To: design team
Subject: Kick-off, tethered flapping-wing microrobot

Our university's flight laboratory teaches and studies insect flight. It needs a flying microrobot the size of a large insect, with flapping wings, that students can fly, measure and rebuild. The laboratory will build 10 a year in its own workshop, with small bench machines.

What it must do:
- Hover in still indoor air, and lift a 0.5 g payload hung under its centre. Most flights are unloaded hover; payload lifts are short.
- Tip about both level axes on command, so that it can be steered. Heading need not be controlled.
- Weigh no more than 0.85 g, without payload and tether.
- Fit a 65 mm square, seen from above, with the wings beating.
- Stand on a flat floor with its wings at least 1.5 mm clear of it.
- Survive light bumps against the cage netting.

What it must work with:
- Power and control stay on the bench. The existing cabinet has four separate channels, each 0 to 1,925 V and 10 mA each way, with one common return. The tether must be light enough not to steer the robot.
- The cameras track 1.6 mm reflective beads. They need at least four in view from above, in an uneven pattern.
- Flights take place only in a cage with an interlocked door, so bare live parts are allowed on the robot. They must not arc to its structure.

Each wing with its drive must be testable on the bench before it goes into a robot. Students will build these drives by hand and no two will be quite alike, so the design must allow for that scatter.

Processes, materials and suppliers are open.

**Design reasoning**

**What the brief asks in forces**

I plan for 0.78 g, so hover takes 7.7 mN. With the payload it is 1.28 g × 9.81 = 12.6 mN. Wings this small must beat at hundreds of hertz, so every joint sees millions of cycles. I choose 330 Hz.

**1. Four wings in a cross, one per channel**

Two larger wings would need fewer parts, but two lifts on one line can't tip the body about that line. Four equal modules at 90° steer both axes by unequal lift, on an arm of 13.6 + 8.9 = 22.5 mm. Each uses one channel, and each can be tested alone. With the payload a wing must lift 3.14 mN; I rate it at 4 mN.

**2. A soft roll that is motor and spring**

A piezo stack 5 mm long strains about 0.1%, or 5 microns, and would need a gearing of about a hundred. A piezo bending strip moves further, but it is brittle, and this robot hits netting. I choose a rolled dielectric elastomer, 5.8 mm across and 5 mm long. Voltage squeezes its silicone layers and it lengthens.

Layers of 0.03 mm see 1,925/30 = 64 V a micron. Layers of 0.05 mm would see 38.5, and the push goes with the square. I estimate 1.04 N blocked and 3.7 N/mm, both to be tested. At about 2.1 nF the current is π × 330 × 1,925 × 2.1e-9 = 4.2 mA each way, within the cabinet's 10.

**3. A 0.5 mm crank, driven at resonance**

The wing sweeps 60°. With a 0.5 mm crank that takes 0.51 mm of travel, a tenth of the roll's length; a 1 mm crank would take about 1 mm. A 0.4 mm crank fails on room: less the 0.264 mm linkage laminate it leaves a fork of 0.136 mm, and the wing's root is 0.189 mm thick. At 0.5 mm the fork is 0.236 mm.

Turning the wing round at the stroke's end takes an estimated 0.66 N mm. Over the 0.41 mm lever at the worse end that is 1.6 N, more than the roll can push. So the springs must do it:
- The bent films at ground, drive and input return an estimated 0.13 + 0.08 + 0.06 = 0.27 N mm.
- The remaining 0.39 N mm asks 0.95 N of the roll.
- The roll, as a spring over half the travel, gives 3.7 × 0.256 = 0.95 N.

The field then only makes good the losses.

**4. Film hinges instead of pins**

Any play in a pin would be a large share of a 0.5 mm crank. I use polyimide film between phenolic skins; where the skins stop, the film bends. The main film is 0.1 mm thick, with free lengths of 1.5, 1.2 and 0.3 mm at ground, drive and input. Bending alone strains the drive flexure 0.05 × 0.53/1.2 = 2.2% and the short input flexure 0.05 × 0.146/0.3 = 2.4%. With the load I estimate 2.8% at worst, against yield at 3%. The ground film buckles at π² × 0.375/1.5² = 1.6 N, 1.8 times its load.

A seat of 0.4 mm stands the linkage off the side frame. At rest this brings the coupler within 0.17 mm of the roll's axis, so it hardly tilts the cap.

**5. Two guides to keep the cap straight**

A soft roll would let its cap wander sideways. Two softer slider-cranks, turned by a right angle, hold it above and below. Their 0.025 mm film makes each about a fortieth as stiff along the travel as the main linkage.

**6. A wing that pitches itself**

Driven pitch would need four more channels. Instead the wing hangs on a 12.9 mm film hinge with a 0.65 mm gap, and air and inertia turn it on each half stroke. At 65° the film strains 0.0125 × 1.13/0.65 = 2.2%. Spar, bar and veins are 0.07 mm 7075 foil; the membrane is 2 micron PET.

**7. Rest position off mid-stroke**

The roll only pushes, so the wing rests 10° to one side and the mean push centres the beat. Hand-wound rolls vary in length. A key through the back plate therefore holds the actuator 0.14 mm outward while the flat linkages are glued on. Drawing it home then sets the same 10° on every module.

**8. Keeping 1,925 V off the structure**

The frame is 0.16 mm carbon-fibre laminate, which conducts. The linkages' phenolic skins have laser-charred edges that may track, so I treat them as conductors too. A G10 insulator stands behind the fixed cap, and G10 tongues join the yoke to the linkages. Through air, the live adhesive stays 0.82 mm from the frame. If the moving cap and yoke were phenolic and their charred edges tracked, less than 0.6 mm would be left. That is over 3,200 V a mm, too much to trust to air at sharp, charred edges, so caps and yoke are G10 like the tongues, for 34 mm³ × 0.45 mg = 0.015 g more. The laser's char is scraped off the edges of all G10 parts before they are glued. Live pads sit on G10 arms, 1.5 mm from the spider that ties the modules together.

**Making**

At 40 modules a year, moulds and dies make no sense. Small bench machines will do if the workshop's laser cuts carbon fibre and aluminium foil, which the laboratory must be asked.
- Flat pieces: laser-cut from sheet, with tabs, slots and glue.
- Linkages and wings: plies cut with pin holes, pressed as panels, then cut free in one pass.
- Rolls: nine 0.03 mm layers and two 0.02 mm covers, built up over ten nanotube electrodes, cut into strips, wound wet and cured.
- Bought: nanotube film, conductive silicone adhesive, epoxy, solder, beads and 0.07 mm enamelled wire.

**Assembly and service**

1. Pot each roll to its caps with conductive adhesive.
2. Build the frame round its decks and plates, and glue in the link seat.
3. Put the actuator in through the window; add key and tongues.
4. Clip the key's head to the back plate, glue on the linkages, and lay the main tongue's epoxy fillets.
5. Draw the actuator home and glue it.
6. Glue the wing into its fork and add the legs.
7. Film the module at rising voltage, in the interlocked cage since its contacts are bare, and cap its channel where the stroke reaches 60°.
8. Push four modules onto two spiders; add braces, terminals, beads and leads.

Four live wires and one return make up the tether, each glued in a relief hole so that the solder takes no pull. Modules are glued in, so replacing one means cutting joints. Rebuilding by students therefore stays open: a joint that releases must be drawn, or cutting and regluing proved on a sample.

**Check against the brief**

| Target | Verdict |
|---|---|
| 0.85 g | To be checked: 0.78 g as modelled, but the longer wing, with its new roll, films and frame, must fit in the 0.07 g left |
| 65 mm square | Met as modelled: 2 × (13.6 + 14.2) = 55.6 mm. To be checked again with the longer wing |
| Wings 1.5 mm off the floor | Met: about 2.0 mm |
| Four channels, 1,925 V, 10 mA | Met by calculation |
| Beads | Met: five in view from above, unevenly placed |
| Drive testable alone | Met as drawn: each module has its own frame, roll, linkages and wing, and contacts within reach |
| Scatter between drives | Met for roll lengths within 0.1 mm either way, by key, glue laps and a voltage cap per module. Not shown for weak rolls, which no cap can help: the least usable push must be worked out |
| Steering, tether drag, bumps, arcing | To be tested |
| Hover | Open: the simple sum gives 7.3 to 9.3 mN of 7.7, so the longer wing is needed here too, and then a test |
| 0.5 g payload | Missed: the simple sum gives 9.3 mN at best of 12.6, so the wing must be longer. To be tested, and doubtful for more than short lifts. There is no hook, so it is tied to the lower spider |

Lift is the main risk. I expect that a phenolic frame's give would cost 5° of stroke. The carbon-fibre frame gives less, but until a module is filmed I still count on no more than 55°. At 55°, a simple sweep sum with lift coefficients of 1.4 to 1.8 gives 0.6 × CL × (2,073 × 0.48)²/2 × 4.36e-9 = 1.8 to 2.3 mN a wing. The last factor is the wing's second moment of area about its stroke axis, in m⁴. That is 7.3 to 9.3 mN in all: the low end misses the 7.7 for hover, and even the high end is short of the payload. The 4 mN rating is a higher estimate that counts the wing's pitching. It falls to about 3.4 mN at 55°, against 3.14 needed. The first module must settle this. Even at 60° the simple sum gives at most 9.3 × (60/55)² = 11.1 mN, so the wing must be longer, to lift 1.35 g × 9.81 = 13.2 mN should the robot grow to 0.85 g, and roll, films and frame worked out again to drive it. The square leaves 4.7 mm at each tip. The model that follows doesn't have the longer wing yet, and that holds up its release.

Other weak spots:
- I estimate 28 MPa in the frame in hover and 54 at full stroke. Phenolic sheet has a fatigue limit of 30 to 35, which payload lifts would pass, and plain hover as well if the simple sweep sum is right. Frame, legs, spiders and braces are therefore carbon-fibre laminate, far stiffer and stronger for 77 mm³ × 0.2 mg = 0.015 g more. I put its fatigue limit along the fibres at over 100 MPa.
- The main films have little strain in hand, and no stop limits the stroke. The voltage cap must hold, and payload lifts and full stroke are for short bursts only. Staying under yield doesn't show fatigue life either. Before release, films with more in hand must be worked out along with the longer wing, and a linkage run at 330 Hz until it fails.
- The silicone must bear 100 V a micron, so each batch is tried first.

design.py (build123d, millimetres) builds the pieces and their assembly, and ends with product, the parts list, where each made piece names the folder of its shop programs. Its other words: bodies: what moves as one, the first standing still; joins: how the copies of a body hold; joints: a tree, each at 0 in the pose drawn; loops: pins that close a linkage; springs: their two ends; cables: drawn only; order: each copy with the way it comes from, and how far; show: about six seconds of the product at work; carries: the load of its use; yearly: how many are made in a year; spec: the ratings, loads, sizes and flows of such a product; drives: what moves each axis; tools: tool points with their payload; balances: it walks, flies, swims or balances. Part 1 of 2:

FILE: design.py
"""Flapping-wing microrobot: four modules in a cross, each with a rolled dielectric elastomer actuator
a flexure slider-crank, two flexure guides and one wing on a long hinge. All but the actuators is laser-cut sheet, laminated or glued."""
from math import asin, degrees, radians, sin, sqrt, tan

from build123d import *


# A module's own frame: x outward from the robot's centre, y across, z up from the actuator's axis.
AXIS_Z = 7.6

# Sheet stock
CARBON = 0.16
SKIN = 0.07
GLASS = 0.13
FILM = 0.025  # polyimide of 2.5 GPa, in the wing hinges and the guides
MAIN_FILM = 0.1  # the same in the main linkage, where it buckles at 1.6 N, 1.8 times its load at full stroke
MEMBRANE = 0.002
FOIL = 0.035  # copper
BOND = 0.012  # the sheet adhesive or glue between two layers
SLOT = CARBON + 0.02  # 0.02 for glue; a tight slot is eased with a blade, and the frame is squared in a jig
LEAD_IN = 0.05
CORNER = 0.08  # inside corners keep the beam's radius
LAMINATE = FILM + 2 * (BOND + SKIN)
MAIN_LAMINATE = MAIN_FILM + 2 * (BOND + SKIN)

# Airframe
FRAME_W = 2.8
INSIDE_W = FRAME_W - 2 * CARBON
FRONT_X, SHOULDER_X, HORN_X, WAIST_X = 12.8, 5.3, 4.8, 5.1
CORNER_Z, CREST_Z = 3.85, 4.3
CREST_X = (7.6, 10.0)
BACK_PLATE_X, FRONT_PLATE_X = 5.5, 12.25  # their inner faces
WINDOW_X = (BACK_PLATE_X + CARBON, 12.05)
WINDOW_H = 6.7
NOSE_L = 0.25  # carries the seat of the main linkage
DECK_Z = 3.75
DECK_TOP = DECK_Z + CARBON / 2
DECK_X = (5.4, 12.75)
DECK_TAB_X = (6.65, 8.8, 10.95)
DECK_WINDOW_X = ((6.0, 7.4), (8.0, 9.6), (10.2, 11.7))
DECK_WINDOW_W = 1.8
RIB_X = (7.7, 9.9)
TAB = 0.9  # length of a tenon
PLATE_H = 2 * DECK_Z - CARBON - 2 * BOND
BACK_TAB_Z = (-1.3, 1.3)
BACK_HOLE_D, BACK_HOLE_Z = 1.0, 1.45
BACK_WINDOW_H, BACK_WINDOW_Z = 0.55, 3.0
FRONT_TAB_Z = (-2.7, 0, 2.7)
FRONT_WINDOWS = ((-2.4, 2.2, 1.0), (0, 1.4, 2.5), (2.4, 2.2, 1.0))  # middle, width and height
FOOT_W = 0.4
FEET = ((12.5, -3.6, 2.35, 26), (5.5, -3.5, 2.0, -39))  # root x, root z, length, splay
LEG_W, LEG_X, LEG_TOP, LEG_LEAN = 0.5, 5.4, -2.45, 4

# Actuator
ROLL_D, ROLL_L = 5.8, 5.0
# A platinum-cured silicone: Shore A, MPa, and its greatest loss factor at 330 Hz. The roll has 3.7 N/mm between its potted ends, and a free layer pulls in only at 2,070 V
ROLL_SHORE, ROLL_MODULUS, ROLL_LOSS = 22, 0.75, 0.15
ROLL_FIELD = 100  # V a micron that its layers must bear; 1,925 V puts 64 on the flat sheet, and 89 at most on the innermost working layer, wound and at full travel
ELECTRODES, LAYER, COVER = 10, 0.03, 0.02  # electrodes, and the silicone between and outside them
ELECTRODE_MARGIN = 0.3  # each electrode reaches one end of the roll and stays so far, in solid silicone, from the other
OUTER_MARGIN = 1.2  # the outermost, a return electrode, stops 0.7 short of the live collar's lip; at the fixed end it shields the live ones from that collar
SEAM_MARGIN = 0.6  # from the electrodes to the strip's last edge
ELECTRODE = 0.002
STRIP = (ELECTRODES - 1) * LAYER + 2 * COVER  # also the pitch: the strip is wound wet and the turns cure into one, with no air between their opposite poles
ROLL_FLAT = 0.6  # the roll is a little wider than high
ROLL_BENDS = [180] * 11 + [90]
BARE_BENDS = 1  # the tightest bend stretches its layers most, and has no electrodes
ROLL_CORE_R = (ROLL_D - ROLL_FLAT + STRIP / 2) / 2 - STRIP - (len(ROLL_BENDS) - 1) * STRIP / 2
ROLL_RADII = [ROLL_CORE_R + STRIP + turn * STRIP / 2 for turn in range(len(ROLL_BENDS))]  # outside of each bend
ROLL_H = 2 * ROLL_RADII[-2]
ROLL_START = (ROLL_FLAT / 2 - STRIP / 4, ROLL_RADII[0])
CONTACT, COLLAR = 0.04, 0.5  # carbon-filled adhesive: its bed under the roll's end, and how far it climbs the roll, up to a band of masking tape
COLLAR_FOOT, COLLAR_LIP = (6.0, 5.3), (5.86, 5.15)  # width and height
CONTACT_BORE = 2.7  # the bed is a ring, which keeps the adhesive out of the roll's bore and off the key in the cap
CAP_W, CAP_H = 6.2, 5.8
EAR_Y, EAR_W = 3.2, 0.5  # takes the lead
YOKE_W, YOKE_H, YOKE_R = 1.8, 5.7, 0.6
TONGUE_W, TONGUE_SLOT = 1.15, GLASS + 0.03
FILLET = (0.3, 0.45)  # epoxy along the main tongue and on the yoke, on both sides of a root that takes 0.3 N mm from the leaning coupler
KEY_W = 0.75  # the tenon that centres and clocks a cap
KEY_HEAD = (0.25, 1.8)  # length and width
RATED_FORCE, PEAK_FORCE = 0.79, 1.04  # newtons, blocked between its potted ends, at 1,700 and 1,925 V
PEAK_SPEED = 580
PRESTRETCH = 0.05  # at rest the bent flexures stretch the roll by so much; it is drawn at its free length
INSULATOR_X = WINDOW_X[0] + BOND
FIXED_CAP_X = INSULATOR_X + GLASS
ROLL_X = FIXED_CAP_X + GLASS + CONTACT
MOVING_CAP_X = ROLL_X + ROLL_L + CONTACT
YOKE_X = MOVING_CAP_X + GLASS

# Linkages. Each lies in a frame of its own: origin on the ground flexure, x outward, y toward the driven film, z along the flexures.
LINK_W = 1.8
# Free lengths of the ground, drive and input flexures. Polyimide yields at 3%; the main films are strained 1.7% in hover and 2.8% at full stroke, the guides 2.0% at most
MAIN_GAPS = (1.5, 1.2, 0.3)
GUIDE_GAPS = (0.65, 0.65, 0.2)
COUPLER_L = 0.35
LINK_L = 0.5
BLOCK_L = 0.4
LAP_PLAY = 0.1  # a tongue may lap its input link by so much more or less, which takes up the scatter of the roll's length
LINK_ROOT_X = FRONT_PLATE_X + CARBON  # the ground links stop on the front plate
STROKE_X = 13.6
LINK_SEAT = 0.4  # stands the main linkage off the side frame, so that its coupler lies near the roll's axis
STROKE_Y = -INSIDE_W / 2 + LINK_SEAT + 2 * BOND + MAIN_LAMINATE / 2
STROKE = 60  # from end to end, at 330 Hz and 1,925 V, where roll, flexures and wing resonate and the wing gives its rated lift
STROKE_LIMIT = 32.5  # each way, with room for a beat that is off centre
STROKE_TORQUE = 0.66  # N mm, to turn the pitching wing and its air round at the stroke's end. Roll and flexures give it as springs; the field only makes good the losses
CRANK = 0.5
CRANK_X, ROCKER_X = MAIN_GAPS[0] / 2, GUIDE_GAPS[0] / 2  # a block's inner face, where its ground and drive flexures both end
CRANK_L = CRANK_X + BLOCK_L
FORK = CRANK - MAIN_LAMINATE  # between the prongs; the wing's root leaves 0.05 of it for epoxy
CRANK_SPACER = FORK - 2 * BOND
BIAS = 10  # the wing rests so far from mid-stroke, since the roll only lengthens
GROUND_L = STROKE_X - CRANK_X - LINK_ROOT_X
PRONG_Z, PRONG_KNEE, PRONG_L, PRONG_TIP = 0.35, 1.7, 2.5, 0.15
GUIDE_X, GUIDE_Z = LINK_ROOT_X + LINK_L + ROCKER_X, 1.7
ROCKER = 0.6
ROCKER_SPACER = ROCKER - LAMINATE - 2 * BOND
GUIDE_SWING, COUPLER_SWING = (-55, 33), (-20, 20)
SHELF_Z = GUIDE_Z - LAMINATE / 2 - BOND - CARBON / 2


def stagger(gaps):
    """How far the drive flexure lies outward of the ground flexure. The coupler then leans with the crank, and the load doesn't gather the bend at one edge."""
    return (gaps[0] - gaps[1]) / 2


def coupler_span(gaps):
    """From flexure to flexure."""
    return gaps[1] / 2 + COUPLER_L + gaps[2] / 2


def drive_pivot(gaps, crank, angle):
    return Vector(stagger(gaps), crank).rotate(Axis.Z, angle)


def input_edge(gaps, crank, angle):
    """The outer edge of the input link."""
    return drive_pivot(gaps, crank, angle).X - coupler_span(gaps) - gaps[2] / 2


MAIN_PIVOT = drive_pivot(MAIN_GAPS, CRANK, BIAS)
PULL = stagger(MAIN_GAPS) - MAIN_PIVOT.X  # how far the cap stands short of mid-stroke
GUIDE_BIAS = degrees(asin(PULL / ROCKER))
MAIN_TONGUE_Y = STROKE_Y + MAIN_PIVOT.Y + MAIN_LAMINATE / 2 + BOND + GLASS / 2
GUIDE_TONGUE_Z = GUIDE_Z + drive_pivot(GUIDE_GAPS, ROCKER, GUIDE_BIAS).Y + LAMINATE / 2 + BOND + GLASS / 2
MAIN_TONGUE_L = STROKE_X + input_edge(MAIN_GAPS, CRANK, BIAS) - LAP_PLAY - PRESTRETCH - YOKE_X
GUIDE_TONGUE_L = GUIDE_X + input_edge(GUIDE_GAPS, ROCKER, GUIDE_BIAS) - LAP_PLAY - PRESTRETCH - YOKE_X
KEY_NECK = BOND + CARBON + PULL + PRESTRETCH  # lets the actuator slide by the last two in the back plate while it is fitted

# Wing: x from the stroke axis, y up from the actuator's axis
WING_L, HINGE_X = 14.2, 1.3
# At full stroke air and inertia pitch the wing some 65 degrees against the hinge's 0.065 N mm a radian, which bends its film by 2.2%
HINGE_GAP = 0.65
SPAR_Y = PRONG_Z  # its lower edge
SPAR_W = (LINK_W / 2 - SPAR_Y, 0.1)
PITCH_Y = SPAR_Y - HINGE_GAP / 2
ROOT_X, ROOT_END = CRANK_L + BOND, 2.8
BAR = 0.1
BAR_TOP = SPAR_Y - HINGE_GAP
BAR_Y = BAR_TOP - BAR
VEIN_ANGLE = 45
VEIN_W = (0.22, 0.13)  # at root and tip
KNEE = (1.5, -2.0)
VEINS = ((*KNEE, 4.35), (4.45, BAR_Y, 6.8), (10.35, BAR_Y, 3.7))  # root x, root y, length
VEIN_WAY = Vector(1, 0).rotate(Axis.Z, -VEIN_ANGLE)
VEIN_SIDE = VEIN_WAY.rotate(Axis.Z, 90)
VEIN_TIPS = [Vector(x, y) + VEIN_WAY * length for x, y, length in VEINS]
VEIN_TIE = 1.5  # in its ply each vein runs on so far past the trailing edge, into the panel
ROOT_VEIN_W, VEIN_BLEND, VEIN_CROTCH = 0.3, 0.3, 0.12
# Hinge film and bar run on behind the long vein and taper out: its root has 35 MPa at full stroke, and the single foil beyond them 105
DOUBLER_L, DOUBLER_TIP = 3.4, 0.08
KNEE_HALF = Vector(ROOT_VEIN_W / 2, ROOT_VEIN_W / 6)
SPUR = (14.05, -1.0)
SPUR_W = 0.4
TRAILING_R = (7.3, 7.2, 5.6)  # from tip to tip of the veins, and on to the spur
PITCH = (-70, 70)
PRESSURE_CENTRE = 8.9

# Centre
SPIDER_Z = 2.25
SPIDER_R, SPIDER_FLAT, SPIDER_BAR = 5.2, 3.1, 0.3
RING_R = (1.9, 2.3)
SPOKE_W = 0.35
TERMINAL_RING_R, ARM_L, ARM_W = 3.0, 7.5, 1.8
PAD, PAD_R = 1.1, 6.8  # 1.5 of glass fibre lies between a pad and the spider's bar
DISC_D, DISC_X = 4.4, 1.1
STAR_L, STAR_W, STAR_HUB_D = 3.9, 0.7, 1.7
STAR_TIP, STAR_MIDDLE = (STAR_L - STAR_W) / 2, -STAR_HUB_D / 4  # where the leads and the return wire are soldered
SOLDER_D, SOLDER_H = 0.65, 0.2
BRACE_W, BRACE_END, SEAT_D = 0.35, (12.25, 0.55), 1.1  # its end in a module's frame
BRACE_L = (BRACE_END[0] - BRACE_END[1]) * sqrt(2)
BRACE_R = sum(BRACE_END) / sqrt(2)
SEAT = 0.25
BRACE_Z = DECK_TOP + SEAT + 0.04
PERCH = (3.9, 0.8)  # on the upper brace, for a marker
MARKER_D, MARKER_SINK = 1.6, 0.15
CENTRE_MARKER = (-2.05, 0.45)
WIRE_D = 0.07  # 0.04 of copper, under enamel thick enough for two wires to touch at full voltage
RELIEF_D, RELIEF_R, RELIEF_X = 0.4, 5.9, -1.4  # holes in the terminal arms and the return disc, in which the tether is glued
TETHER = (((7.5, -6.5, -5.6), (1, -0.5, -0.15)), ((19, -9, -AXIS_Z + WIRE_D), (1, -0.2, 0)))  # place and way
TETHER_PITCH = 0.4


def tab_sketch(length):
    """A tenon that stands on the x axis and passes through one sheet, with a lead-in."""
    with BuildSketch() as tab:
        Rectangle(length, CARBON, align=(Align.CENTER, Align.MIN))
        chamfer(tab.vertices().group_by(Axis.Y)[-1], LEAD_IN)
    return tab.sketch


def strut_sketch(length, root, tip):
    """A strip that hangs from the origin and tapers."""
    with BuildSketch() as strut:
        Polygon((-root / 2, 0), (-tip / 2, -length), (tip / 2, -length), (root / 2, 0), align=None)
    return strut.sketch


def key_slot_sketch(width):
    """Takes the key or the main tongue; all these slots lie on one line."""
    with BuildSketch() as slot:
        with Locations((MAIN_TONGUE_Y, 0)):
            SlotCenterToCenter(width, TONGUE_SLOT, rotation=90)
    return slot.sketch


def nearest(sketch, *points):
    return [sketch.vertices().sort_by_distance(Vector(point))[0] for point in points]


def sheet(sketch, thickness):
    with BuildPart() as piece:
        extrude(sketch, amount=thickness, dir=(0, 0, 1))
    return piece.part


# ---- Airframe: twelve parts, whose ribs and shelves stiffen six cross beams

def make_side_frame():
    with BuildPart() as frame:
        with BuildSketch():
            with BuildLine():
                horn = SPIDER_Z - SLOT
                Polyline((FRONT_X + NOSE_L, 0), (FRONT_X + NOSE_L, LINK_W / 2), (FRONT_X, LINK_W / 2), (FRONT_X, CORNER_Z), (CREST_X[1], CREST_Z),
                         (CREST_X[0], CREST_Z), (SHOULDER_X, CORNER_Z), (HORN_X, SPIDER_Z + SLOT), (HORN_X, horn))
                mirror(about=Plane.XZ)
                ThreePointArc((HORN_X, horn), (WAIST_X, 0), (HORN_X, -horn))
            make_face()
            for x, z, length, splay in FEET:
                with Locations(Location((x, z), splay)):
                    add(strut_sketch(length, FOOT_W, FOOT_W))
            with Locations((sum(WINDOW_X) / 2, 0)):
                Rectangle(WINDOW_X[1] - WINDOW_X[0], WINDOW_H, mode=Mode.SUBTRACT)
            with Locations(*[(x, s * DECK_Z) for x in DECK_TAB_X for s in (1, -1)]):
                SlotCenterToCenter(TAB, SLOT, mode=Mode.SUBTRACT)
            with Locations(*[(FRONT_PLATE_X + CARBON / 2, z) for z in FRONT_TAB_Z]):
                SlotCenterToCenter(TAB, SLOT, rotation=90, mode=Mode.SUBTRACT)
            # Open seats for the back plate's tenons
            with Locations(*[(WINDOW_X[0], z) for z in BACK_TAB_Z]):
                RectangleRounded(CARBON + SLOT, TAB + SLOT, CORNER, mode=Mode.SUBTRACT)
            # Notches for the ribs, the guide shelves and the spiders
            with Locations(*[(x, s * CREST_Z) for x in RIB_X for s in (1, -1)]):
                SlotCenterToCenter(2 * (CREST_Z - DECK_TOP), SLOT, rotation=90, mode=Mode.SUBTRACT)
            with Locations((FRONT_X, SHELF_Z), (FRONT_X, -SHELF_Z)):
                SlotCenterToCenter(2 * (FRONT_X - LINK_ROOT_X), SLOT, mode=Mode.SUBTRACT)
            with Locations((HORN_X, SPIDER_Z), (HORN_X, -SPIDER_Z)):
                SlotCenterToCenter(2 * (SPIDER_R - HORN_X), SLOT, mode=Mode.SUBTRACT)
        extrude(amount=CARBON)
    return frame.part


def make_deck():
    with BuildPart() as deck:
        with BuildSketch():
            with Locations((sum(DECK_X) / 2, 0)):
                Rectangle(DECK_X[1] - DECK_X[0], INSIDE_W)
            with Locations(*[Location((x, s * INSIDE_W / 2), 90 - s * 90) for x in DECK_TAB_X for s in (1, -1)]):
                add(tab_sketch(TAB))
            for start, end in DECK_WINDOW_X:
                with Locations(((start + end) / 2, 0)):
                    RectangleRounded(end - start, DECK_WINDOW_W, CORNER, mode=Mode.SUBTRACT)
            with Locations(*[(x, 0) for x in RIB_X]):
                SlotCenterToCenter(TAB, SLOT, rotation=90, mode=Mode.SUBTRACT)
        extrude(amount=CARBON)
    return deck.part


def make_cross_rib():
    with BuildPart() as rib:
        with BuildSketch():
            Rectangle(FRAME_W, CREST_Z - DECK_TOP, align=(Align.CENTER, Align.MIN))
            add(tab_sketch(TAB), rotation=180)
        extrude(amount=CARBON)
    return rib.part


def make_back_plate():
    with BuildPart() as plate:
        with BuildSketch():
            Rectangle(INSIDE_W, PLATE_H)
            with Locations(*[Location((s * INSIDE_W / 2, z), -s * 90) for z in BACK_TAB_Z for s in (1, -1)]):
                add(tab_sketch(TAB))
            with GridLocations(0, 2 * BACK_HOLE_Z, 1, 2):
                Circle(BACK_HOLE_D / 2, mode=Mode.SUBTRACT)
            add(key_slot_sketch(TONGUE_W), mode=Mode.SUBTRACT)
            with GridLocations(0, 2 * SPIDER_Z, 1, 2):
                SlotCenterToCenter(TAB, SLOT, mode=Mode.SUBTRACT)
            with GridLocations(0, 2 * BACK_WINDOW_Z, 1, 2):
                RectangleRounded(DECK_WINDOW_W, BACK_WINDOW_H, CORNER, mode=Mode.SUBTRACT)
        extrude(amount=CARBON)
    return plate.part


def make_front_plate():
    with BuildPart() as plate:
        with BuildSketch():
            Rectangle(INSIDE_W, PLATE_H)
            with Locations(*[Location((s * INSIDE_W / 2, z), -s * 90) for z in FRONT_TAB_Z for s in (1, -1)]):
                add(tab_sketch(TAB))
            for z, width, height in FRONT_WINDOWS:
                with Locations((0, z)):
                    RectangleRounded(width, height, CORNER, mode=Mode.SUBTRACT)
        extrude(amount=CARBON)
    return plate.part


def make_guide_shelf():
    with BuildPart() as shelf:
        with BuildSketch():
            Rectangle(FRONT_X - LINK_ROOT_X, FRAME_W, align=(Align.MIN, Align.CENTER))
        extrude(amount=CARBON)
    return shelf.part


def make_link_seat():
    # Fills the corner of side frame and front plate between the guide shelves, and carries the main ground link
    with BuildPart() as seat:
        with BuildSketch() as outline:
            Rectangle(GROUND_L, 2 * (SHELF_Z - BOND) - CARBON, align=(Align.MIN, Align.CENTER))
            chamfer(outline.vertices().group_by(Axis.X)[0], LEAD_IN)
        extrude(amount=LINK_SEAT)
    return seat.part


def make_leg():
    with BuildPart() as leg:
        with BuildSketch():
            height = AXIS_Z + LEG_TOP
            lean = height * tan(radians(LEG_LEAN))
            Polygon((-LEG_W / 2, 0), (-LEG_W / 2 - lean, -height), (LEG_W / 2 - lean, -height), (LEG_W / 2, 0), align=None)
        extrude(amount=CARBON)
    return leg.part


# ---- Actuator

def winding():
    """Each run and bend of the strip's outer face: where the run starts, its way, the way inward, and the bend's radius and angle."""
    at, way = Vector(ROLL_START), Vector(-1, 0)
    for radius, angle in zip(ROLL_RADII, ROLL_BENDS):
        inward = way.rotate(Axis.Z, 90)
        yield at, way, inward, radius, angle
        at += way * ROLL_FLAT + (inward - inward.rotate(Axis.Z, angle)) * radius
        way = way.rotate(Axis.Z, angle)


def spiral_sketch(turns, depth, thickness, margin=0):
    """A layer of the strip along these turns, at this depth under its outer face; it ends a margin before the last turn does."""
    with BuildSketch() as spiral:
        with BuildLine():
            starts, ends = [], []
            for inset in (depth, depth + thickness):
                starts.append(turns[0][0] + turns[0][2] * inset)
                for turn, (at, way, inward, radius, angle) in enumerate(turns, 1):
                    run = Line(at + inward * inset, at + inward * inset + way * ROLL_FLAT)
                    bend = JernArc(run @ 1, way, radius - inset, angle - (turn == len(turns)) * degrees(margin / radius))
                ends.append(bend @ 1)
            Line(*starts)
            Line(*ends)
        make_face()
    return spiral.sketch


def make_roll():
    """Eleven layers of silicone, cured on each other over the electrodes, wound and cured into one; the strip's last edge is the seam along the roll."""
    with BuildPart() as roll:
        with BuildSketch():
            for turn in winding():
                add(spiral_sketch([turn], 0, STRIP))
        extrude(amount=ROLL_L, dir=(0, 0, 1))
    return roll.part


def electrode_span(layer):
    """From the outside inward the electrodes end in turn in the fixed, return contact at 0 and in the moving, live one."""
    return (ELECTRODE_MARGIN, ROLL_L) if layer % 2 else (0, ROLL_L - (ELECTRODE_MARGIN if layer else OUTER_MARGIN))


def make_electrodes():
    """Ten separate leaves between the layers."""
    with BuildPart() as leaves:
        for layer in range(ELECTRODES):
            start, end = electrode_span(layer)
            with BuildSketch(Plane.XY.offset(start)):
                add(spiral_sketch(list(winding())[BARE_BENDS:], COVER + layer * LAYER - ELECTRODE / 2, ELECTRODE, SEAM_MARGIN))
            extrude(amount=end - start, dir=(0, 0, 1))
    return leaves.part


def ear_sketch(width):
    with BuildSketch() as ear:
        SlotCenterPoint((ROLL_D / 2, 0), (EAR_Y, 0), width)
    return ear.sketch


def make_contact():
    """The adhesive in which an end of the roll is potted: it wets five electrodes' edges, cups the roll with a collar, and runs out over the cap's ear to the lead."""
    with BuildPart() as potting:
        for z, size in ((-CONTACT, COLLAR_FOOT), (COLLAR, COLLAR_LIP)):
            with BuildSketch(Plane.XY.offset(z)):
                SlotOverall(*size)
        loft()
        with BuildSketch():
            add(ear_sketch(EAR_W - 2 * LEAD_IN))
        extrude(amount=-CONTACT)
        with BuildSketch():
            SlotOverall(ROLL_D, ROLL_H)
        extrude(amount=COLLAR, mode=Mode.SUBTRACT)
        Cylinder(CONTACT_BORE / 2, COLLAR, mode=Mode.SUBTRACT)
    return potting.part


def make_end_cap():
    with BuildPart() as cap:
        with BuildSketch():
            SlotOverall(CAP_W, CAP_H)
            add(ear_sketch(EAR_W))
            add(key_slot_sketch(KEY_W), mode=Mode.SUBTRACT)
        extrude(amount=GLASS)
    return cap.part


def make_insulator():
    # Holds the fixed cap off the conducting frame
    with BuildPart() as insulator:
        with BuildSketch():
            RectangleRounded(INSIDE_W - 2 * CORNER, YOKE_H, YOKE_R)
            add(key_slot_sketch(KEY_W), mode=Mode.SUBTRACT)
        extrude(amount=GLASS)
    return insulator.part


def make_yoke():
    with BuildPart() as yoke:
        with BuildSketch():
            RectangleRounded(YOKE_W, YOKE_H, YOKE_R)
            with GridLocations(0, 2 * GUIDE_TONGUE_Z, 1, 2):
                SlotCenterToCenter(TONGUE_W, TONGUE_SLOT, mode=Mode.SUBTRACT)
            add(key_slot_sketch(TONGUE_W), mode=Mode.SUBTRACT)
        extrude(amount=GLASS)
    return yoke.part


def blade(start, *steps):
    """A glass-fibre blade along x that widens in steps (length, width) from its point; each step that enters a slot has a lead-in."""
    with BuildPart() as piece:
        for length, width in steps:
            with BuildSketch() as step:
                with Locations((start, 0)):
                    Rectangle(length, width, align=(Align.MIN, Align.CENTER))
                if width <= TONGUE_W:
                    chamfer(step.vertices().group_by(Axis.X)[0], LEAD_IN)
            extrude(amount=GLASS)
            start += length
    return piece.part


def make_main_tongue():
    """Pushes the main linkage; its tenon keys the yoke to the moving cap."""
    return blade(-GLASS, (GLASS, KEY_W), (MAIN_TONGUE_L, TONGUE_W))


def make_glue_fillet():
    with BuildPart() as bead:
        with BuildSketch():
            Polygon((0, 0), (FILLET[0], 0), (0, FILLET[1]), align=None)
        extrude(amount=TONGUE_W / 2, both=True)
    return bead.part


def make_guide_tongue():
    return blade(0, (GUIDE_TONGUE_L, TONGUE_W))


def make_actuator_key():
    # Centres and clocks the fixed cap and the insulator in the back plate, and is the gauge that sets the wing's bias
    return blade(-2 * GLASS, (2 * GLASS, KEY_W), (KEY_NECK, TONGUE_W), KEY_HEAD)



def link_sketch(start, end):
    with BuildSketch() as link:
        with Locations(((start + end) / 2, 0)):
            Rectangle(end - start, LINK_W)
    return link.sketch


def prong_sketch():
    with BuildSketch() as prong:
        Polygon((CRANK_L, PRONG_Z), (PRONG_L, PRONG_Z), (PRONG_L, PRONG_Z + PRONG_TIP), (PRONG_KNEE, LINK_W / 2), (CRANK_L, LINK_W / 2), align=None)
    return prong.sketch


def crank_sketch():
    with BuildSketch() as crank:
        add(link_sketch(CRANK_X, CRANK_L))
        add(prong_sketch())
        fillet(nearest(crank, (CRANK_L, PRONG_Z)), CORNER)
    return crank.sketch


def rocker_sketch():
    return link_sketch(ROCKER_X, ROCKER_X + BLOCK_L)


def flexure_radius(gap, angle):
    return gap / 2 / tan(radians(angle / 2))


def flexure(back, gap, tail, thickness, angle):
    """A film as it sits: flat for the length back, bent across the gap at the origin, then flat again in the block's outline tail."""
    with BuildPart() as film:
        with BuildSketch(Plane.XY.offset(-thickness / 2)):
            add(link_sketch(-gap / 2 - back, -gap / 2))
        extrude(amount=thickness)
        revolve(film.faces().sort_by(Axis.X)[-1], Axis((-gap / 2, 0, -flexure_radius(gap, angle)), (0, 1, 0)), angle)
        with BuildSketch(Plane.XY.rotated((0, angle, 0)).offset(-thickness / 2)):
            with Locations((gap / 2 - min(v.X for v in tail.vertices()), 0)):
                add(tail)
        extrude(amount=thickness)
    return film.part


def drive_length(gaps):
    """Of the drive film, behind the drive flexure."""
    return COUPLER_L + gaps[2] + LINK_L


def make_main_ground_film():
    return flexure(GROUND_L, MAIN_GAPS[0], crank_sketch(), MAIN_FILM, BIAS)


def make_main_drive_film():
    return flexure(drive_length(MAIN_GAPS), MAIN_GAPS[1], crank_sketch(), MAIN_FILM, BIAS)


def make_guide_ground_film():
    return flexure(LINK_L, GUIDE_GAPS[0], rocker_sketch(), FILM, GUIDE_BIAS)


def make_guide_drive_film():
    return flexure(drive_length(GUIDE_GAPS), GUIDE_GAPS[1], rocker_sketch(), FILM, GUIDE_BIAS)


def make_ground_skin():
    return sheet(link_sketch(-GROUND_L, 0), SKIN)


def make_link_skin():
    return sheet(link_sketch(-LINK_L, 0), SKIN)


def make_coupler_skin():
    return sheet(link_sketch(-COUPLER_L, 0), SKIN)


def make_crank_skin():
    return sheet(crank_sketch(), SKIN)


def make_crank_spacer():
    return sheet(link_sketch(CRANK_X, CRANK_L), CRANK_SPACER)


def make_rocker_skin():
    return sheet(rocker_sketch(), SKIN)


def make_rocker_spacer():
    return sheet(rocker_sketch(), ROCKER_SPACER)


# ---- Wing: foil, adhesive, polyimide, adhesive, foil, adhesive, polyester, pressed as one pinned panel and then cut free

def spar_sketch():
    with BuildSketch() as spar:
        Polygon((ROOT_X, SPAR_Y), (WING_L, SPAR_Y), (WING_L, SPAR_Y + SPAR_W[1]), (ROOT_END, SPAR_Y + SPAR_W[0]), (ROOT_X, SPAR_Y + SPAR_W[0]), align=None)
        fillet(nearest(spar, (ROOT_END, SPAR_Y + SPAR_W[0])), VEIN_BLEND)
    return spar.sketch


def span_sketch(low, high):
    with BuildSketch() as span:
        with Locations((HINGE_X, low)):
            Rectangle(WING_L - HINGE_X, high - low, align=Align.MIN)
    return span.sketch


def vein_root(vein):
    """Where a slanting vein leaves the bar: its blunt and its sharp corner."""
    half = Vector(VEIN_W[0] / 2 / sin(radians(VEIN_ANGLE)), 0)
    return Vector(vein[:2]) - half, Vector(vein[:2]) + half


def bar_sketch():
    """The bar under the hinge, with the doubler of the long vein."""
    blunt, sharp = vein_root(VEINS[1])
    tip = Vector(VEINS[1][:2]) + VEIN_WAY * DOUBLER_L
    with BuildSketch() as bar:
        add(span_sketch(BAR_Y, BAR_TOP))
        Polygon(blunt, tip - VEIN_SIDE * DOUBLER_TIP / 2, tip + VEIN_SIDE * DOUBLER_TIP / 2, sharp, align=None)
        fillet(nearest(bar, blunt), VEIN_BLEND)
        fillet(nearest(bar, sharp), VEIN_CROTCH)
    return bar.sketch


def hinge_sketch():
    with BuildSketch() as hinge:
        add(spar_sketch())
        add(span_sketch(BAR_TOP, SPAR_Y))
        add(bar_sketch())
    return hinge.sketch


def wing_blade_sketch():
    """All that hangs under the hinge."""
    with BuildSketch() as outline:
        with BuildLine():
            tips = [VEIN_TIPS[0] - VEIN_SIDE * VEIN_W[1] / 2, *VEIN_TIPS[1:], SPUR]
            Polyline(SPUR, (WING_L, BAR_Y), (WING_L, BAR_TOP), (HINGE_X, BAR_TOP), (HINGE_X, BAR_Y), Vector(KNEE) - KNEE_HALF, tips[0])
            for start, end, radius in zip(tips, tips[1:], TRAILING_R):
                RadiusArc(start, end, -radius)
        make_face()
    return outline.sketch


def veins_sketch():
    """The veins as they lie in their ply, with the ties that hold their tips until the wing is cut free."""
    with BuildSketch() as veins:
        add(span_sketch(BAR_Y, BAR_TOP))
        ends = [[tip + VEIN_WAY * run + VEIN_SIDE * side * VEIN_W[1] / 2 for run, side in ((0, -1), (VEIN_TIE, -1), (VEIN_TIE, 1), (0, 1))] for tip in VEIN_TIPS]
        # The root vein drops to a knee and then slants like the other two
        Polygon((HINGE_X, BAR_Y), Vector(KNEE) - KNEE_HALF, *ends[0], Vector(KNEE) + KNEE_HALF, (HINGE_X + ROOT_VEIN_W, BAR_Y), align=None)
        roots = [vein_root(vein) for vein in VEINS[1:]]
        for (blunt, sharp), end in zip(roots, ends[1:]):
            Polygon(blunt, *end, sharp, align=None)
        Polygon((WING_L - SPUR_W, BAR_Y), SPUR, (WING_L, BAR_Y), align=None)
        fillet(nearest(veins, (HINGE_X + ROOT_VEIN_W, BAR_Y), (WING_L - SPUR_W, BAR_Y), Vector(KNEE) + KNEE_HALF, *[blunt for blunt, _ in roots]), VEIN_BLEND)
        fillet(nearest(veins, *[sharp for _, sharp in roots]), VEIN_CROTCH)
    return veins.sketch


def make_spar_skin():
    return sheet(spar_sketch(), SKIN)


def make_hinge_film():
    return sheet(hinge_sketch(), FILM)


def make_hinge_bar():
    return sheet(bar_sketch(), SKIN)


def make_veins():
    with BuildPart() as veins:
        with BuildSketch():
            add(veins_sketch())
            add(wing_blade_sketch(), mode=Mode.INTERSECT)
        extrude(amount=SKIN, dir=(0, 0, 1))
    return veins.part


def make_membrane():
    return sheet(wing_blade_sketch(), MEMBRANE)


# ---- Centre

def octagon_sketch(radius, flat):
    with BuildSketch() as octagon:
        Rectangle(2 * radius, 2 * radius)
        chamfer(octagon.vertices(), radius - flat / 2)
    return octagon.sketch


def make_spider():
    """Ring, spokes and connecting bars in one; each land lies between a module's side frames and tenons into its back plate."""
    with BuildPart() as spider:
        with BuildSketch() as outline:
            add(octagon_sketch(SPIDER_R, SPIDER_FLAT))
            add(octagon_sketch(SPIDER_R - SPIDER_BAR, SPIDER_FLAT - 2 * SPIDER_BAR * tan(radians(22.5))), mode=Mode.SUBTRACT)
            Circle(RING_R[1])
            with PolarLocations(0, 4):
                Rectangle(SPIDER_R, SPOKE_W, align=(Align.MIN, Align.CENTER))
            with PolarLocations(SPIDER_R, 4):
                Rectangle(BACK_PLATE_X - SPIDER_R, INSIDE_W - 2 * BOND, align=(Align.MIN, Align.CENTER))
            with PolarLocations(BACK_PLATE_X, 4):
                add(tab_sketch(TAB), rotation=-90)
            Circle(RING_R[0], mode=Mode.SUBTRACT)
        extrude(amount=CARBON)
    return spider.part


def make_terminal_plate():
    with BuildPart() as plate:
        with BuildSketch():
            Circle(TERMINAL_RING_R)
            with PolarLocations(0, 4, 45):
                Rectangle(ARM_L, ARM_W, align=(Align.MIN, Align.CENTER))
            Circle(RING_R[0], mode=Mode.SUBTRACT)
            with PolarLocations(RELIEF_R, 4, 45):
                Circle(RELIEF_D / 2, mode=Mode.SUBTRACT)
        extrude(amount=GLASS)
    return plate.part


def make_terminal_pad():
    with BuildPart() as pad:
        with BuildSketch():
            RectangleRounded(PAD, PAD, CORNER)
        extrude(amount=FOIL)
    return pad.part


def make_return_disc():
    with BuildPart() as disc:
        with BuildSketch():
            Circle(DISC_D / 2)
            with Locations((RELIEF_X, 0)):
                Circle(RELIEF_D / 2, mode=Mode.SUBTRACT)
        extrude(amount=GLASS)
    return disc.part


def make_return_pad():
    with BuildPart() as pad:
        with BuildSketch() as star:
            Circle(STAR_HUB_D / 2)
            for angle in (45, -45):
                SlotOverall(STAR_L, STAR_W, rotation=angle)
            fillet([v for v in star.vertices() if abs(Vector(v).length - STAR_HUB_D / 2) < BOND], 2 * CORNER)
        extrude(amount=FOIL)
    return pad.part


def make_solder_bead():
    radius = (SOLDER_D**2 / 4 + SOLDER_H**2) / (2 * SOLDER_H)
    with BuildPart() as bead:
        with Locations((0, 0, SOLDER_H - radius)):
            Sphere(radius)
        split(bisect_by=Plane.XY, keep=Keep.TOP)
    return bead.part


def brace(perch):
    with BuildPart() as piece:
        with BuildSketch():
            Rectangle(BRACE_L, BRACE_W)
            with GridLocations(BRACE_L, 0, 2, 1):
                Circle(SEAT_D / 2)
            if perch:
                with Locations((-PERCH[0], 0)):
                    SlotCenterPoint((0, PERCH[1] / 2), (0, PERCH[1]), SEAT_D)
        extrude(amount=CARBON)
    return piece.part


def make_upper_brace():
    return brace(perch=True)


def make_lower_brace():
    return brace(perch=False)


def make_brace_seat():
    with BuildPart() as seat:
        with BuildSketch():
            Circle(SEAT_D / 2)
        extrude(amount=SEAT)
    return seat.part


def make_marker():
    with BuildPart() as marker:
        with Locations((0, 0, MARKER_D / 2 - MARKER_SINK)):
            Sphere(MARKER_D / 2)
        split(bisect_by=Plane.XY, keep=Keep.TOP)
    return marker.part


# ---- Places

def upright(y, thickness):
    """A sheet that stands along x, with its middle at y."""
    return Pos(0, y + thickness / 2, 0) * Rot(90, 0, 0)


def across(x):
    """A sheet that stands across the module, with its inner face at x."""
    return Plane.YZ.offset(x).location


def level(z, thickness, x=0):
    return Pos(x, 0, z - thickness / 2)


def skins(link, film):
    """The two skins of a link, on the -y and the +y side of its film."""
    return [link * upright(side * (film / 2 + BOND + SKIN / 2), SKIN) for side in (-1, 1)]


class Linkage:
    """A slider-crank: the frames of its links and flexures in the module."""

    def __init__(self, origin, axis, gaps, crank, angle, film):
        self.ground = Plane(origin, x_dir=(1, 0, 0), z_dir=axis).location
        self.block = self.ground * Rot(0, 0, angle)
        self.core = self.block * Pos(0, crank / 2)
        self.pin = self.ground * Pos(drive_pivot(gaps, crank, angle))
        self.input = self.pin * Pos(-coupler_span(gaps), 0)
        self.block_skins = skins(self.block, film) + skins(self.block * Pos(0, crank), film)
        self.ground_skins, self.coupler_skins, self.input_skins = (skins(at * Pos(-gap / 2, 0), film) for at, gap in zip((self.ground, self.pin, self.input), gaps))


MODULES = [Pos(0, 0, AXIS_Z) * Rot(0, 0, 90 * k) for k in range(4)]
CENTRE = MODULES[0]
FLIP = [Location(), Rot(180, 0, 0)]  # above and below the actuator
MAIN = Linkage((STROKE_X, STROKE_Y, 0), (0, 0, 1), MAIN_GAPS, CRANK, BIAS, MAIN_FILM)
GUIDES = [Linkage((GUIDE_X, 0, s * GUIDE_Z), (0, -s, 0), GUIDE_GAPS, ROCKER, GUIDE_BIAS, FILM) for s in (1, -1)]
LINKAGES = [MAIN, *GUIDES]
LINK_SKINS = [at for g in LINKAGES for at in g.input_skins] + [at for g in GUIDES for at in g.ground_skins]
WING = MAIN.core
FILM_AT = upright(0, 0)
BRACES = [CENTRE * Rot(0, 0, 45) * Pos(0, BRACE_R, BRACE_Z), CENTRE * Rot(0, 0, 225) * Pos(0, BRACE_R, -BRACE_Z - CARBON)]
SEATS = [CENTRE * Rot(0, 0, turn) * Pos(s * BRACE_L / 2, BRACE_R, 0) * level(z * (DECK_TOP + BRACE_Z) / 2, SEAT) for turn, z in ((45, 1), (225, -1)) for s in (1, -1)]
DISC = CENTRE * Pos(DISC_X, 0, SPIDER_Z + CARBON / 2)
PAD_Z = -SPIDER_Z - CARBON / 2
BEADS = [*[m * Rot(0, 0, 45) * Pos(PAD_R + PAD / 8, 0, PAD_Z + FOIL) for m in MODULES],
         *[DISC * Rot(0, 0, 45 + 90 * k) * Pos(STAR_TIP, 0, GLASS + FOIL) for k in range(4)], DISC * Pos(STAR_MIDDLE, 0, GLASS + FOIL)]
MARKERS = [MODULES[0] * Pos(*BRACE_END, DECK_TOP), MODULES[3] * Pos(*BRACE_END, DECK_TOP), BRACES[0] * Pos(BRACE_L / 2, 0, CARBON),
           BRACES[0] * Pos(-PERCH[0], PERCH[1], CARBON), CENTRE * Pos(*CENTRE_MARKER, SPIDER_Z + CARBON / 2), BRACES[1] * Pos(BRACE_L / 2, 0) * FLIP[1]]

if __name__ == "__main__":
    side_frame, deck, cross_rib, back_plate, front_plate = make_side_frame(), make_deck(), make_cross_rib(), make_back_plate(), make_front_plate()
    guide_shelf, leg, roll, contact, end_cap = make_guide_shelf(), make_leg(), make_roll(), make_contact(), make_end_cap()
    insulator, yoke, main_tongue, guide_tongue = make_insulator(), make_yoke(), make_main_tongue(), make_guide_tongue()
    electrodes, actuator_key, glue_fillet, link_seat = make_electrodes(), make_actuator_key(), make_glue_fillet(), make_link_seat()
    main_ground_film, main_drive_film = make_main_ground_film(), make_main_drive_film()
    guide_ground_film, guide_drive_film = make_guide_ground_film(), make_guide_drive_film()
    ground_skin, link_skin, coupler_skin, crank_skin = make_ground_skin(), make_link_skin(), make_coupler_skin(), make_crank_skin()
    crank_spacer, rocker_skin, rocker_spacer = make_crank_spacer(), make_rocker_skin(), make_rocker_spacer()
    spar_skin, hinge_film, hinge_bar, veins, membrane = make_spar_skin(), make_hinge_film(), make_hinge_bar(), make_veins(), make_membrane()
    spider, terminal_plate, terminal_pad = make_spider(), make_terminal_plate(), make_terminal_pad()
    return_disc, return_pad, upper_brace, lower_brace = make_return_disc(), make_return_pad(), make_upper_brace(), make_lower_brace()
    brace_seat, marker, solder_bead = make_brace_seat(), make_marker(), make_solder_bead()
    assembly = Compound(children=[
        *[m * upright(s * (FRAME_W - CARBON) / 2, CARBON) * side_frame for m in MODULES for s in (-1, 1)],  # Side frame
        *[m * f * level(DECK_Z, CARBON) * deck for m in MODULES for f in FLIP],  # Deck
        *[m * f * Pos(0, 0, DECK_TOP) * across(x - CARBON / 2) * cross_rib for m in MODULES for f in FLIP for x in RIB_X],  # Cross rib
        *[m * across(BACK_PLATE_X) * back_plate for m in MODULES],  # Back plate
        *[m * across(FRONT_PLATE_X) * front_plate for m in MODULES],  # Front plate
        *[m * f * level(SHELF_Z, CARBON, LINK_ROOT_X) * guide_shelf for m in MODULES for f in FLIP],  # Guide shelf
        *[m * Pos(LINK_ROOT_X, 0) * upright((LINK_SEAT - INSIDE_W) / 2 + BOND, LINK_SEAT) * link_seat for m in MODULES],  # Link seat
        *[m * Pos(LEG_X, 0, LEG_TOP) * upright(s * (FRAME_W + CARBON) / 2, CARBON) * leg for m in MODULES for s in (-1, 1)],  # Leg
        *[m * across(INSULATOR_X) * insulator for m in MODULES],  # Insulator
        *[m * across(x) * end_cap for m in MODULES for x in (FIXED_CAP_X, MOVING_CAP_X)],  # End cap
        *[m * at * contact for m in MODULES for at in (across(ROLL_X), across(ROLL_X + ROLL_L) * FLIP[1])],  # Contact layer
        *[m * across(ROLL_X) * roll for m in MODULES],  # Dielectric elastomer roll
        *[m * across(ROLL_X) * electrodes for m in MODULES],  # Electrodes
        *[m * Pos(INSULATOR_X, MAIN_TONGUE_Y) * Rot(0, 0, 180) * upright(0, GLASS) * actuator_key for m in MODULES],  # Actuator key
        *[m * across(YOKE_X) * yoke for m in MODULES],  # Yoke
        *[m * Pos(YOKE_X, 0) * upright(MAIN_TONGUE_Y, GLASS) * main_tongue for m in MODULES],  # Main tongue
        *[m * Pos(YOKE_X + GLASS, MAIN_TONGUE_Y) * f * Pos(0, GLASS / 2) * glue_fillet for m in MODULES for f in FLIP],  # Glue fillet
        *[m * f * level(GUIDE_TONGUE_Z, GLASS, YOKE_X) * guide_tongue for m in MODULES for f in FLIP],  # Guide tongue
        *[m * MAIN.ground * FILM_AT * main_ground_film for m in MODULES],  # Main ground film
        *[m * MAIN.pin * FILM_AT * main_drive_film for m in MODULES],  # Main drive film
        *[m * g.ground * FILM_AT * guide_ground_film for m in MODULES for g in GUIDES],  # Guide ground film

        *[m * g.pin * FILM_AT * guide_drive_film for m in MODULES for g in GUIDES],  # Guide drive film
        *[m * at * ground_skin for m in MODULES for at in MAIN.ground_skins],  # Main ground skin
        *[m * at * link_skin for m in MODULES for at in LINK_SKINS],  # Link skin
        *[m * at * coupler_skin for m in MODULES for g in LINKAGES for at in g.coupler_skins],  # Coupler skin
        *[m * at * crank_skin for m in MODULES for at in MAIN.block_skins],  # Crank skin
        *[m * MAIN.core * upright(0, CRANK_SPACER) * crank_spacer for m in MODULES],  # Crank spacer
        *[m * at * rocker_skin for m in MODULES for g in GUIDES for at in g.block_skins],  # Rocker skin
        *[m * g.core * upright(0, ROCKER_SPACER) * rocker_spacer for m in MODULES for g in GUIDES],  # Rocker spacer
        *[m * at * spar_skin for m in MODULES for at in skins(WING, FILM)],  # Spar skin
        *[m * WING * upright(0, FILM) * hinge_film for m in MODULES],  # Hinge film
        *[m * skins(WING, FILM)[1] * hinge_bar for m in MODULES],  # Hinge bar
        *[m * skins(WING, FILM)[0] * veins for m in MODULES],  # Wing veins
        *[m * WING * upright(-(LAMINATE + MEMBRANE) / 2 - BOND, MEMBRANE) * membrane for m in MODULES],  # Wing membrane
        *[CENTRE * level(s * SPIDER_Z, CARBON) * spider for s in (1, -1)],  # Spider
        CENTRE * Pos(0, 0, PAD_Z - GLASS) * terminal_plate,  # Terminal plate-1
        *[m * Rot(0, 0, 45) * Pos(PAD_R, 0, PAD_Z) * terminal_pad for m in MODULES],  # Terminal pad
        DISC * return_disc,  # Return disc-1
        DISC * Pos(0, 0, GLASS) * return_pad,  # Return pad-1
        *[at * solder_bead for at in BEADS],  # Solder bead
        BRACES[0] * upper_brace,  # Upper brace-1
        BRACES[1] * lower_brace,  # Lower brace-1
        *[at * brace_seat for at in SEATS],  # Brace seat
        *[at * marker for at in MARKERS],  # Marker
    ])

# ---- Product

BLACK = {"material": "phenolic laminate", "finish": "#1c1c1e plastic"}
CARBON_BLACK = {**BLACK, "material": "carbon fibre laminate"}  # conducts; phenolic would tire in the frame
TAN = {"material": "G10 laminate", "finish": "#d6c9a2 plastic"}  # the laser's char is scraped off its edges
BLACK_FOIL = {"material": "aluminium 7075-T6", "finish": "#1c1c1e paint"}
AMBER = {"material": "polyimide film", "finish": "#e2ae1c plastic", "flexible": True}
DARK_AMBER = {**AMBER, "finish": "#6e4812 plastic"}  # the same film, four times as thick
pieces = {
    "Side frame": {"folder": "side_frame", **CARBON_BLACK},
    "Deck": {"folder": "deck", **CARBON_BLACK},
    "Cross rib": {"folder": "cross_rib", **CARBON_BLACK},
    "Back plate": {"folder": "back_plate", **CARBON_BLACK},
    "Front plate": {"folder": "front_plate", **CARBON_BLACK},
    "Guide shelf": {"folder": "guide_shelf", **CARBON_BLACK},
    "Link seat": {"folder": "link_seat", **CARBON_BLACK},
    "Leg": {"folder": "leg", **CARBON_BLACK},
    "Insulator": {"folder": "insulator", **TAN},
    "End cap": {"folder": "end_cap", **TAN},
    "Contact layer": {"bought": "carbon-filled conductive silicone adhesive", "material": "silicone", "finish": "#3a3c42 plastic", "grams": 0.002},
    "Dielectric elastomer roll": {"folder": "roll", "material": "silicone", "finish": "#5e4738 plastic"},
    # Nanotube film comes on filters; it is pressed onto each cured layer through a mask
    "Electrodes": {"bought": "single-wall carbon nanotube transfer film, ten leaves", "material": "carbon nanotube film", "finish": "#5e4738 plastic", "grams": 0.0002, "flexible": True},
    "Actuator key": {"folder": "actuator_key", **TAN},
    "Yoke": {"folder": "yoke", **TAN},
    "Main tongue": {"folder": "main_tongue", **TAN},
    "Glue fillet": {"bought": "two-part epoxy resin", "material": "epoxy resin", "finish": "#1c1c1e plastic", "grams": 0.0001},
    "Guide tongue": {"folder": "guide_tongue", **TAN},
    "Main ground film": {"folder": "main_ground_film", **DARK_AMBER},
    "Main drive film": {"folder": "main_drive_film", **DARK_AMBER},
    "Guide ground film": {"folder": "guide_ground_film", **AMBER},
    "Guide drive film": {"folder": "guide_drive_film", **AMBER},
    "Main ground skin": {"folder": "ground_skin", **BLACK},
    "Link skin": {"folder": "link_skin", **BLACK},
    "Coupler skin": {"folder": "coupler_skin", **BLACK},
    "Crank skin": {"folder": "crank_skin", **BLACK},
    "Crank spacer": {"folder": "crank_spacer", **BLACK},
    "Rocker skin": {"folder": "rocker_skin", **BLACK},
    "Rocker spacer": {"folder": "rocker_spacer", **BLACK},
    "Spar skin": {"folder": "spar_skin", **BLACK_FOIL},
    "Hinge film": {"folder": "hinge_film", **AMBER},
    "Hinge bar": {"folder": "hinge_bar", **BLACK_FOIL},
    "Wing veins": {"folder": "veins", **BLACK_FOIL},
    "Wing membrane": {"folder": "membrane", "material": "PET", "finish": "clear"},
    "Spider": {"folder": "spider", **CARBON_BLACK},
    "Terminal plate": {"folder": "terminal_plate", **TAN},
    "Terminal pad": {"folder": "terminal_pad", "material": "copper", "finish": "copper"},
    "Return disc": {"folder": "return_disc", **TAN},
    "Return pad": {"folder": "return_pad", "material": "copper", "finish": "tin"},
    "Solder bead": {"bought": "tin solder SAC305", "material": "tin solder", "finish": "tin", "grams": 0.0003},
    "Upper brace": {"folder": "upper_brace", **CARBON_BLACK},
    "Lower brace": {"folder": "lower_brace", **CARBON_BLACK},
    "Brace seat": {"folder": "brace_seat", **CARBON_BLACK},
    "Marker": {"bought": "retroreflective marker bead 1.6 mm", "material": "PS", "finish": "#b4b4b4 plastic", "grams": 0.002},
}


def copies(name, group, count=1):
    """The copies of a piece that one module or linkage has."""
    return [f"{name}-{group * count + i + 1}" for i in range(count)]


def point(frame, *at):
    return [round(v, 4) for v in (frame * Pos(*at)).position]


def way(frame, *along):
    return [round(v, 4) for v in (frame * Pos(*along)).position - frame.position]


def put(names, frame=None, *along, travel=10):
    step = {"put": names if isinstance(names, list) else [names]}
    return {**step, "from": way(frame, *along), "travel": travel} if frame else step


def travel(angle):
    """How far the moving cap stands from its rest when the wing is at this angle from mid-stroke."""
    moved, span = drive_pivot(MAIN_GAPS, CRANK, angle) - MAIN_PIVOT, coupler_span(MAIN_GAPS)
    return moved.X + span - sqrt(span**2 - moved.Y**2)


bodies, joins, joints, loops, springs, drives, modules = {"frame": []}, [], [], [], [], [], []


def glue(first, *others):
    joins.extend([first, other, "glue"] for other in others)


def flexure_joint(name, on, moves, at, film, span):
    joints.append({"name": name, "type": "hinge", "on": on, "moves": moves, "at": point(at, 0, 0, 0), "axis": way(at, 0, 0, 1), "range": span, "flexes": film})


def add_linkage(k, i, name, ground_film, drive_film, ground, block, spacer, tongue_copy, swing):
    """Bodies, glue lines and flexures of slider-crank i of module k; gives the steps in which it is laid up."""
    module, linkage, number = MODULES[k], LINKAGES[i], 3 * k + i
    slider, crank, coupler = f"cap {k + 1}", name, f"{name} coupler"
    inputs, couplers = copies("Link skin", 5 * k + i, 2), copies("Coupler skin", number, 2)
    bodies[crank] = [*block, spacer]
    bodies[coupler] = [drive_film, *couplers]
    bodies[slider] += [*inputs, tongue_copy]
    glue(ground_film, *ground, *block[:2])
    glue(drive_film, *inputs, *couplers)
    for pair in (ground, inputs, block[:2], block[2:]):
        glue(*pair)  # the two skins of a link are bonded through the film between them
    glue(spacer, *block[1:3])
    glue(tongue_copy, inputs[1])
    flexure_joint(name, "frame", crank, module * linkage.ground, ground_film, swing)
    flexure_joint(coupler, slider, coupler, module * linkage.input, drive_film, list(COUPLER_SWING))
    loops.append({"between": [coupler, crank], "at": point(module * linkage.pin, 0, 0, 0), "axis": way(module * linkage.pin, 0, 0, 1)})
    frame = module * linkage.ground
    # The skins of a ply are laid on the panel's pins together, still joined to their sheet; the linkage is flat until the actuator draws it to its bias
    ground_plies = [put(ground_film), *[put([ground[s], block[s]], frame, 0, side, 0) for s, side in enumerate((-1, 1))]]
    drive_plies = [put(drive_film), *[put(c, frame, 0, side, 0) for s, side in enumerate((-1, 1)) for c in ([inputs[s], block[2 + s]], couplers[s])]]
    return {"group": name, "steps": [*ground_plies, put(spacer, frame, 0, 1, 0), {"group": f"{name} drive plies", "steps": drive_plies},
                                     put(f"@{name} drive plies", frame, 0, 1, 0)]}


for k, m in enumerate(MODULES):
    n = k + 1
    sides, decks, ribs, shelves, legs = copies("Side frame", k, 2), copies("Deck", k, 2), copies("Cross rib", k, 4), copies("Guide shelf", k, 2), copies("Leg", k, 2)
    caps, contacts, spars, seat = copies("End cap", k, 2), copies("Contact layer", k, 2), copies("Spar skin", k, 2), f"Link seat-{n}"
    back, front, roll_copy, yoke_copy, insulator_copy = f"Back plate-{n}", f"Front plate-{n}", f"Dielectric elastomer roll-{n}", f"Yoke-{n}", f"Insulator-{n}"
    hinge, bar, vein_copy, membrane_copy = f"Hinge film-{n}", f"Hinge bar-{n}", f"Wing veins-{n}", f"Wing membrane-{n}"
    key, leaves, tongues = f"Actuator key-{n}", f"Electrodes-{n}", [f"Main tongue-{n}", *copies("Guide tongue", k, 2)]
    fillets = copies("Glue fillet", k, 2)
    slider, crank, wing = f"cap {n}", f"stroke {n}", f"wing {n}"

    for side, leg_copy in zip(sides, legs):
        glue(side, *decks, back, front, leg_copy)
    # Ribs, shelves and spiders are glued into the side frames' notches as well
    glue(decks[0], *ribs[:2])
    glue(decks[1], *ribs[2:])
    glue(front, *shelves)
    glue(back, insulator_copy, "Spider-1", "Spider-2")
    glue(caps[0], insulator_copy, contacts[0])
    glue(roll_copy, *contacts)
    joins.append([roll_copy, leaves, "overmould"])  # each layer is cured over the electrode before it
    glue(key, back, insulator_copy)
    glue(caps[1], contacts[1], yoke_copy)
    glue("Terminal plate-1", f"Terminal pad-{n}")

    bodies[slider] = [contacts[1], caps[1], yoke_copy, *fillets]
    joints.append({"name": f"actuator {n}", "type": "slide", "on": "frame", "moves": slider, "at": point(m, MOVING_CAP_X, 0, 0), "axis": way(m, 1, 0, 0),
                   "range": [round(travel(STROKE_LIMIT), 2), round(travel(-STROKE_LIMIT), 2)], "flexes": roll_copy})
    # The roll is motor and return spring in one, potted at both ends, and no stop ends its travel
    springs.append({"copy": roll_copy, "from": ["frame", point(m, ROLL_X, 0, 0)], "to": [slider, point(m, ROLL_X + ROLL_L, 0, 0)]})
    drives.append({"joint": f"actuator {n}", "by": [roll_copy, caps[1]], "rated": RATED_FORCE, "peak": PEAK_FORCE, "speed": PEAK_SPEED, "brake": False})

    ground, block = copies("Main ground skin", k, 2), copies("Crank skin", k, 4)
    laid_up = [add_linkage(k, 0, f"stroke {n}", f"Main ground film-{n}", f"Main drive film-{n}", ground, block, f"Crank spacer-{n}", tongues[0],
                           [-STROKE_LIMIT - BIAS, STROKE_LIMIT - BIAS])]
    glue(seat, sides[0], front, ground[0])
    glue(yoke_copy, *tongues, *fillets)
    glue(tongues[0], *fillets)
    for i, place in enumerate(("upper", "lower")):
        g = 2 * k + i + 1
        ground = copies("Link skin", 5 * k + 3 + i, 2)
        laid_up.append(add_linkage(k, i + 1, f"{place} guide {n}", f"Guide ground film-{g}", f"Guide drive film-{g}", ground, copies("Rocker skin", g - 1, 4),
                                   f"Rocker spacer-{g}", tongues[i + 1], list(GUIDE_SWING)))
        glue(ground[0], shelves[i])

    bodies[crank] += [*spars, hinge]
    bodies[wing] = [bar, vein_copy, membrane_copy]
    for spar, prong in zip(spars, block[1:3]):
        glue(spar, prong)
    glue(hinge, *spars, bar, vein_copy)
    glue(vein_copy, bar, membrane_copy)  # veins and bar are bonded through the hinge film
    joints.append({"name": f"pitch {n}", "type": "hinge", "on": crank, "moves": wing, "at": point(m * WING, (HINGE_X + WING_L) / 2, 0, PITCH_Y), "axis": way(m * WING, 1, 0, 0),
                   "range": list(PITCH), "flexes": hinge, "holds_by": "load"})

    modules.append({"group": f"module {n}", "steps": [
        put(sides[0]), *[put(c, m, 0, 1, 0) for c in (*decks, back, front, *shelves, sides[1])],
        *[put(c, m, 0, 0, s) for c, s in zip(ribs, (1, 1, -1, -1))], put(seat, m, 1, 0, 0),
        # Roll and caps are potted in a V-block, with a blade in each cap's slot and masking tape between the collars; the roll then goes in through the window
        {"group": f"actuator {n}", "steps": [put(roll_copy), {"put": [leaves], "in_place": "wound"}, *[{"put": [c], "in_place": "poured"} for c in contacts],
                                             *[put(c, m, s, 0, 0) for c, s in zip((*caps, insulator_copy, yoke_copy), (-1, 1, -1, 1))]]},
        put(f"@actuator {n}", m, 0, 1, 0), put(key, m, -1, 0, 0), put(tongues, m, 1, 0, 0),
        # The key's head is clipped against the back plate, which holds the actuator PULL + PRESTRETCH outward, and the flat linkages are glued where they lap the tongues.
        # Then the actuator is drawn home until its insulator seats, and glued: this bends the flexures to the bias, whatever the roll's length.
        *[step for group in laid_up for step in (group, put("@" + group["group"], m, 1, 0, 0))], *[{"put": [c], "in_place": "poured"} for c in fillets],
        {"group": wing, "steps": [put(hinge), put([spars[1], bar], m * WING, 0, 1, 0), put([spars[0], vein_copy], m * WING, 0, -1, 0), put(membrane_copy, m * WING, 0, -1, 0)]},
        put("@" + wing, m * WING, 1, 0, 0),
        put(legs[0], m, 0, -1, 0), put(legs[1], m, 0, 1, 0)]})

glue("Spider-1", "Return disc-1", "Marker-5")
glue("Return disc-1", "Return pad-1")
glue("Spider-2", "Terminal plate-1")
beads = copies("Solder bead", 0, len(BEADS))
joins += [[pad, bead, "solder"] for pad, bead in zip(copies("Terminal pad", 0, 4) + ["Return pad-1"] * 5, beads)]
glue("Upper brace-1", "Brace seat-1", "Brace seat-2", "Marker-3", "Marker-4")
glue("Lower brace-1", "Brace seat-3", "Brace seat-4", "Marker-6")
for first, second in (("Brace seat-1", "Deck-3"), ("Brace seat-2", "Deck-5"), ("Brace seat-3", "Deck-8"), ("Brace seat-4", "Deck-2"), ("Marker-1", "Deck-1"), ("Marker-2", "Deck-7")):
    glue(first, second)

order = [modules[0], put("@module 1"), put("Spider-1", CENTRE, -1, 0, 0), put("Spider-2", CENTRE, -1, 0, 0),
         *[step for k in (1, 2, 3) for step in (modules[k], put(f"@module {k + 1}", MODULES[k], 1, 0, 0))],
         {"group": "terminals", "steps": [put("Terminal plate-1"), *[put(c, CENTRE, 0, 0, 1) for c in copies("Terminal pad", 0, 4)]]},
         *[put(c, CENTRE, 0, 0, -1) for c in ("@terminals", "Brace seat-3", "Brace seat-4", "Lower brace-1", "Marker-6")],
         {"group": "return", "steps": [put("Return disc-1"), put("Return pad-1", CENTRE, 0, 0, 1)]},
         *[put(c, CENTRE, 0, 0, 1) for c in ("@return", "Brace seat-1", "Brace seat-2", "Upper brace-1", *copies("Marker", 0, 5))],
         *[{"put": [bead], "in_place": "poured"} for bead in beads]]


def stop(body, frame, at, along):
    return [body, point(frame, *at), way(frame, *along)]


def wire(*through):
    return {"d": WIRE_D, "finish": "#c8323c plastic", "through": list(through)}


def tether(strand):
    """The five wires gather under the centre, pass out side by side between two pairs of legs and trail away over the floor."""
    return [stop("frame", CENTRE * Pos(*at), (strand * TETHER_PITCH / 2, strand * TETHER_PITCH, 0), along) for at, along in TETHER]


def beat(stroke_angle, pitch_angle):
    move = {f"{name} {n}": value for n in (1, 2, 3, 4) for name, value in (("actuator", round(travel(stroke_angle), 2)), ("pitch", pitch_angle))}
    return {"move": move, "seconds": 0.35, "steady": True}
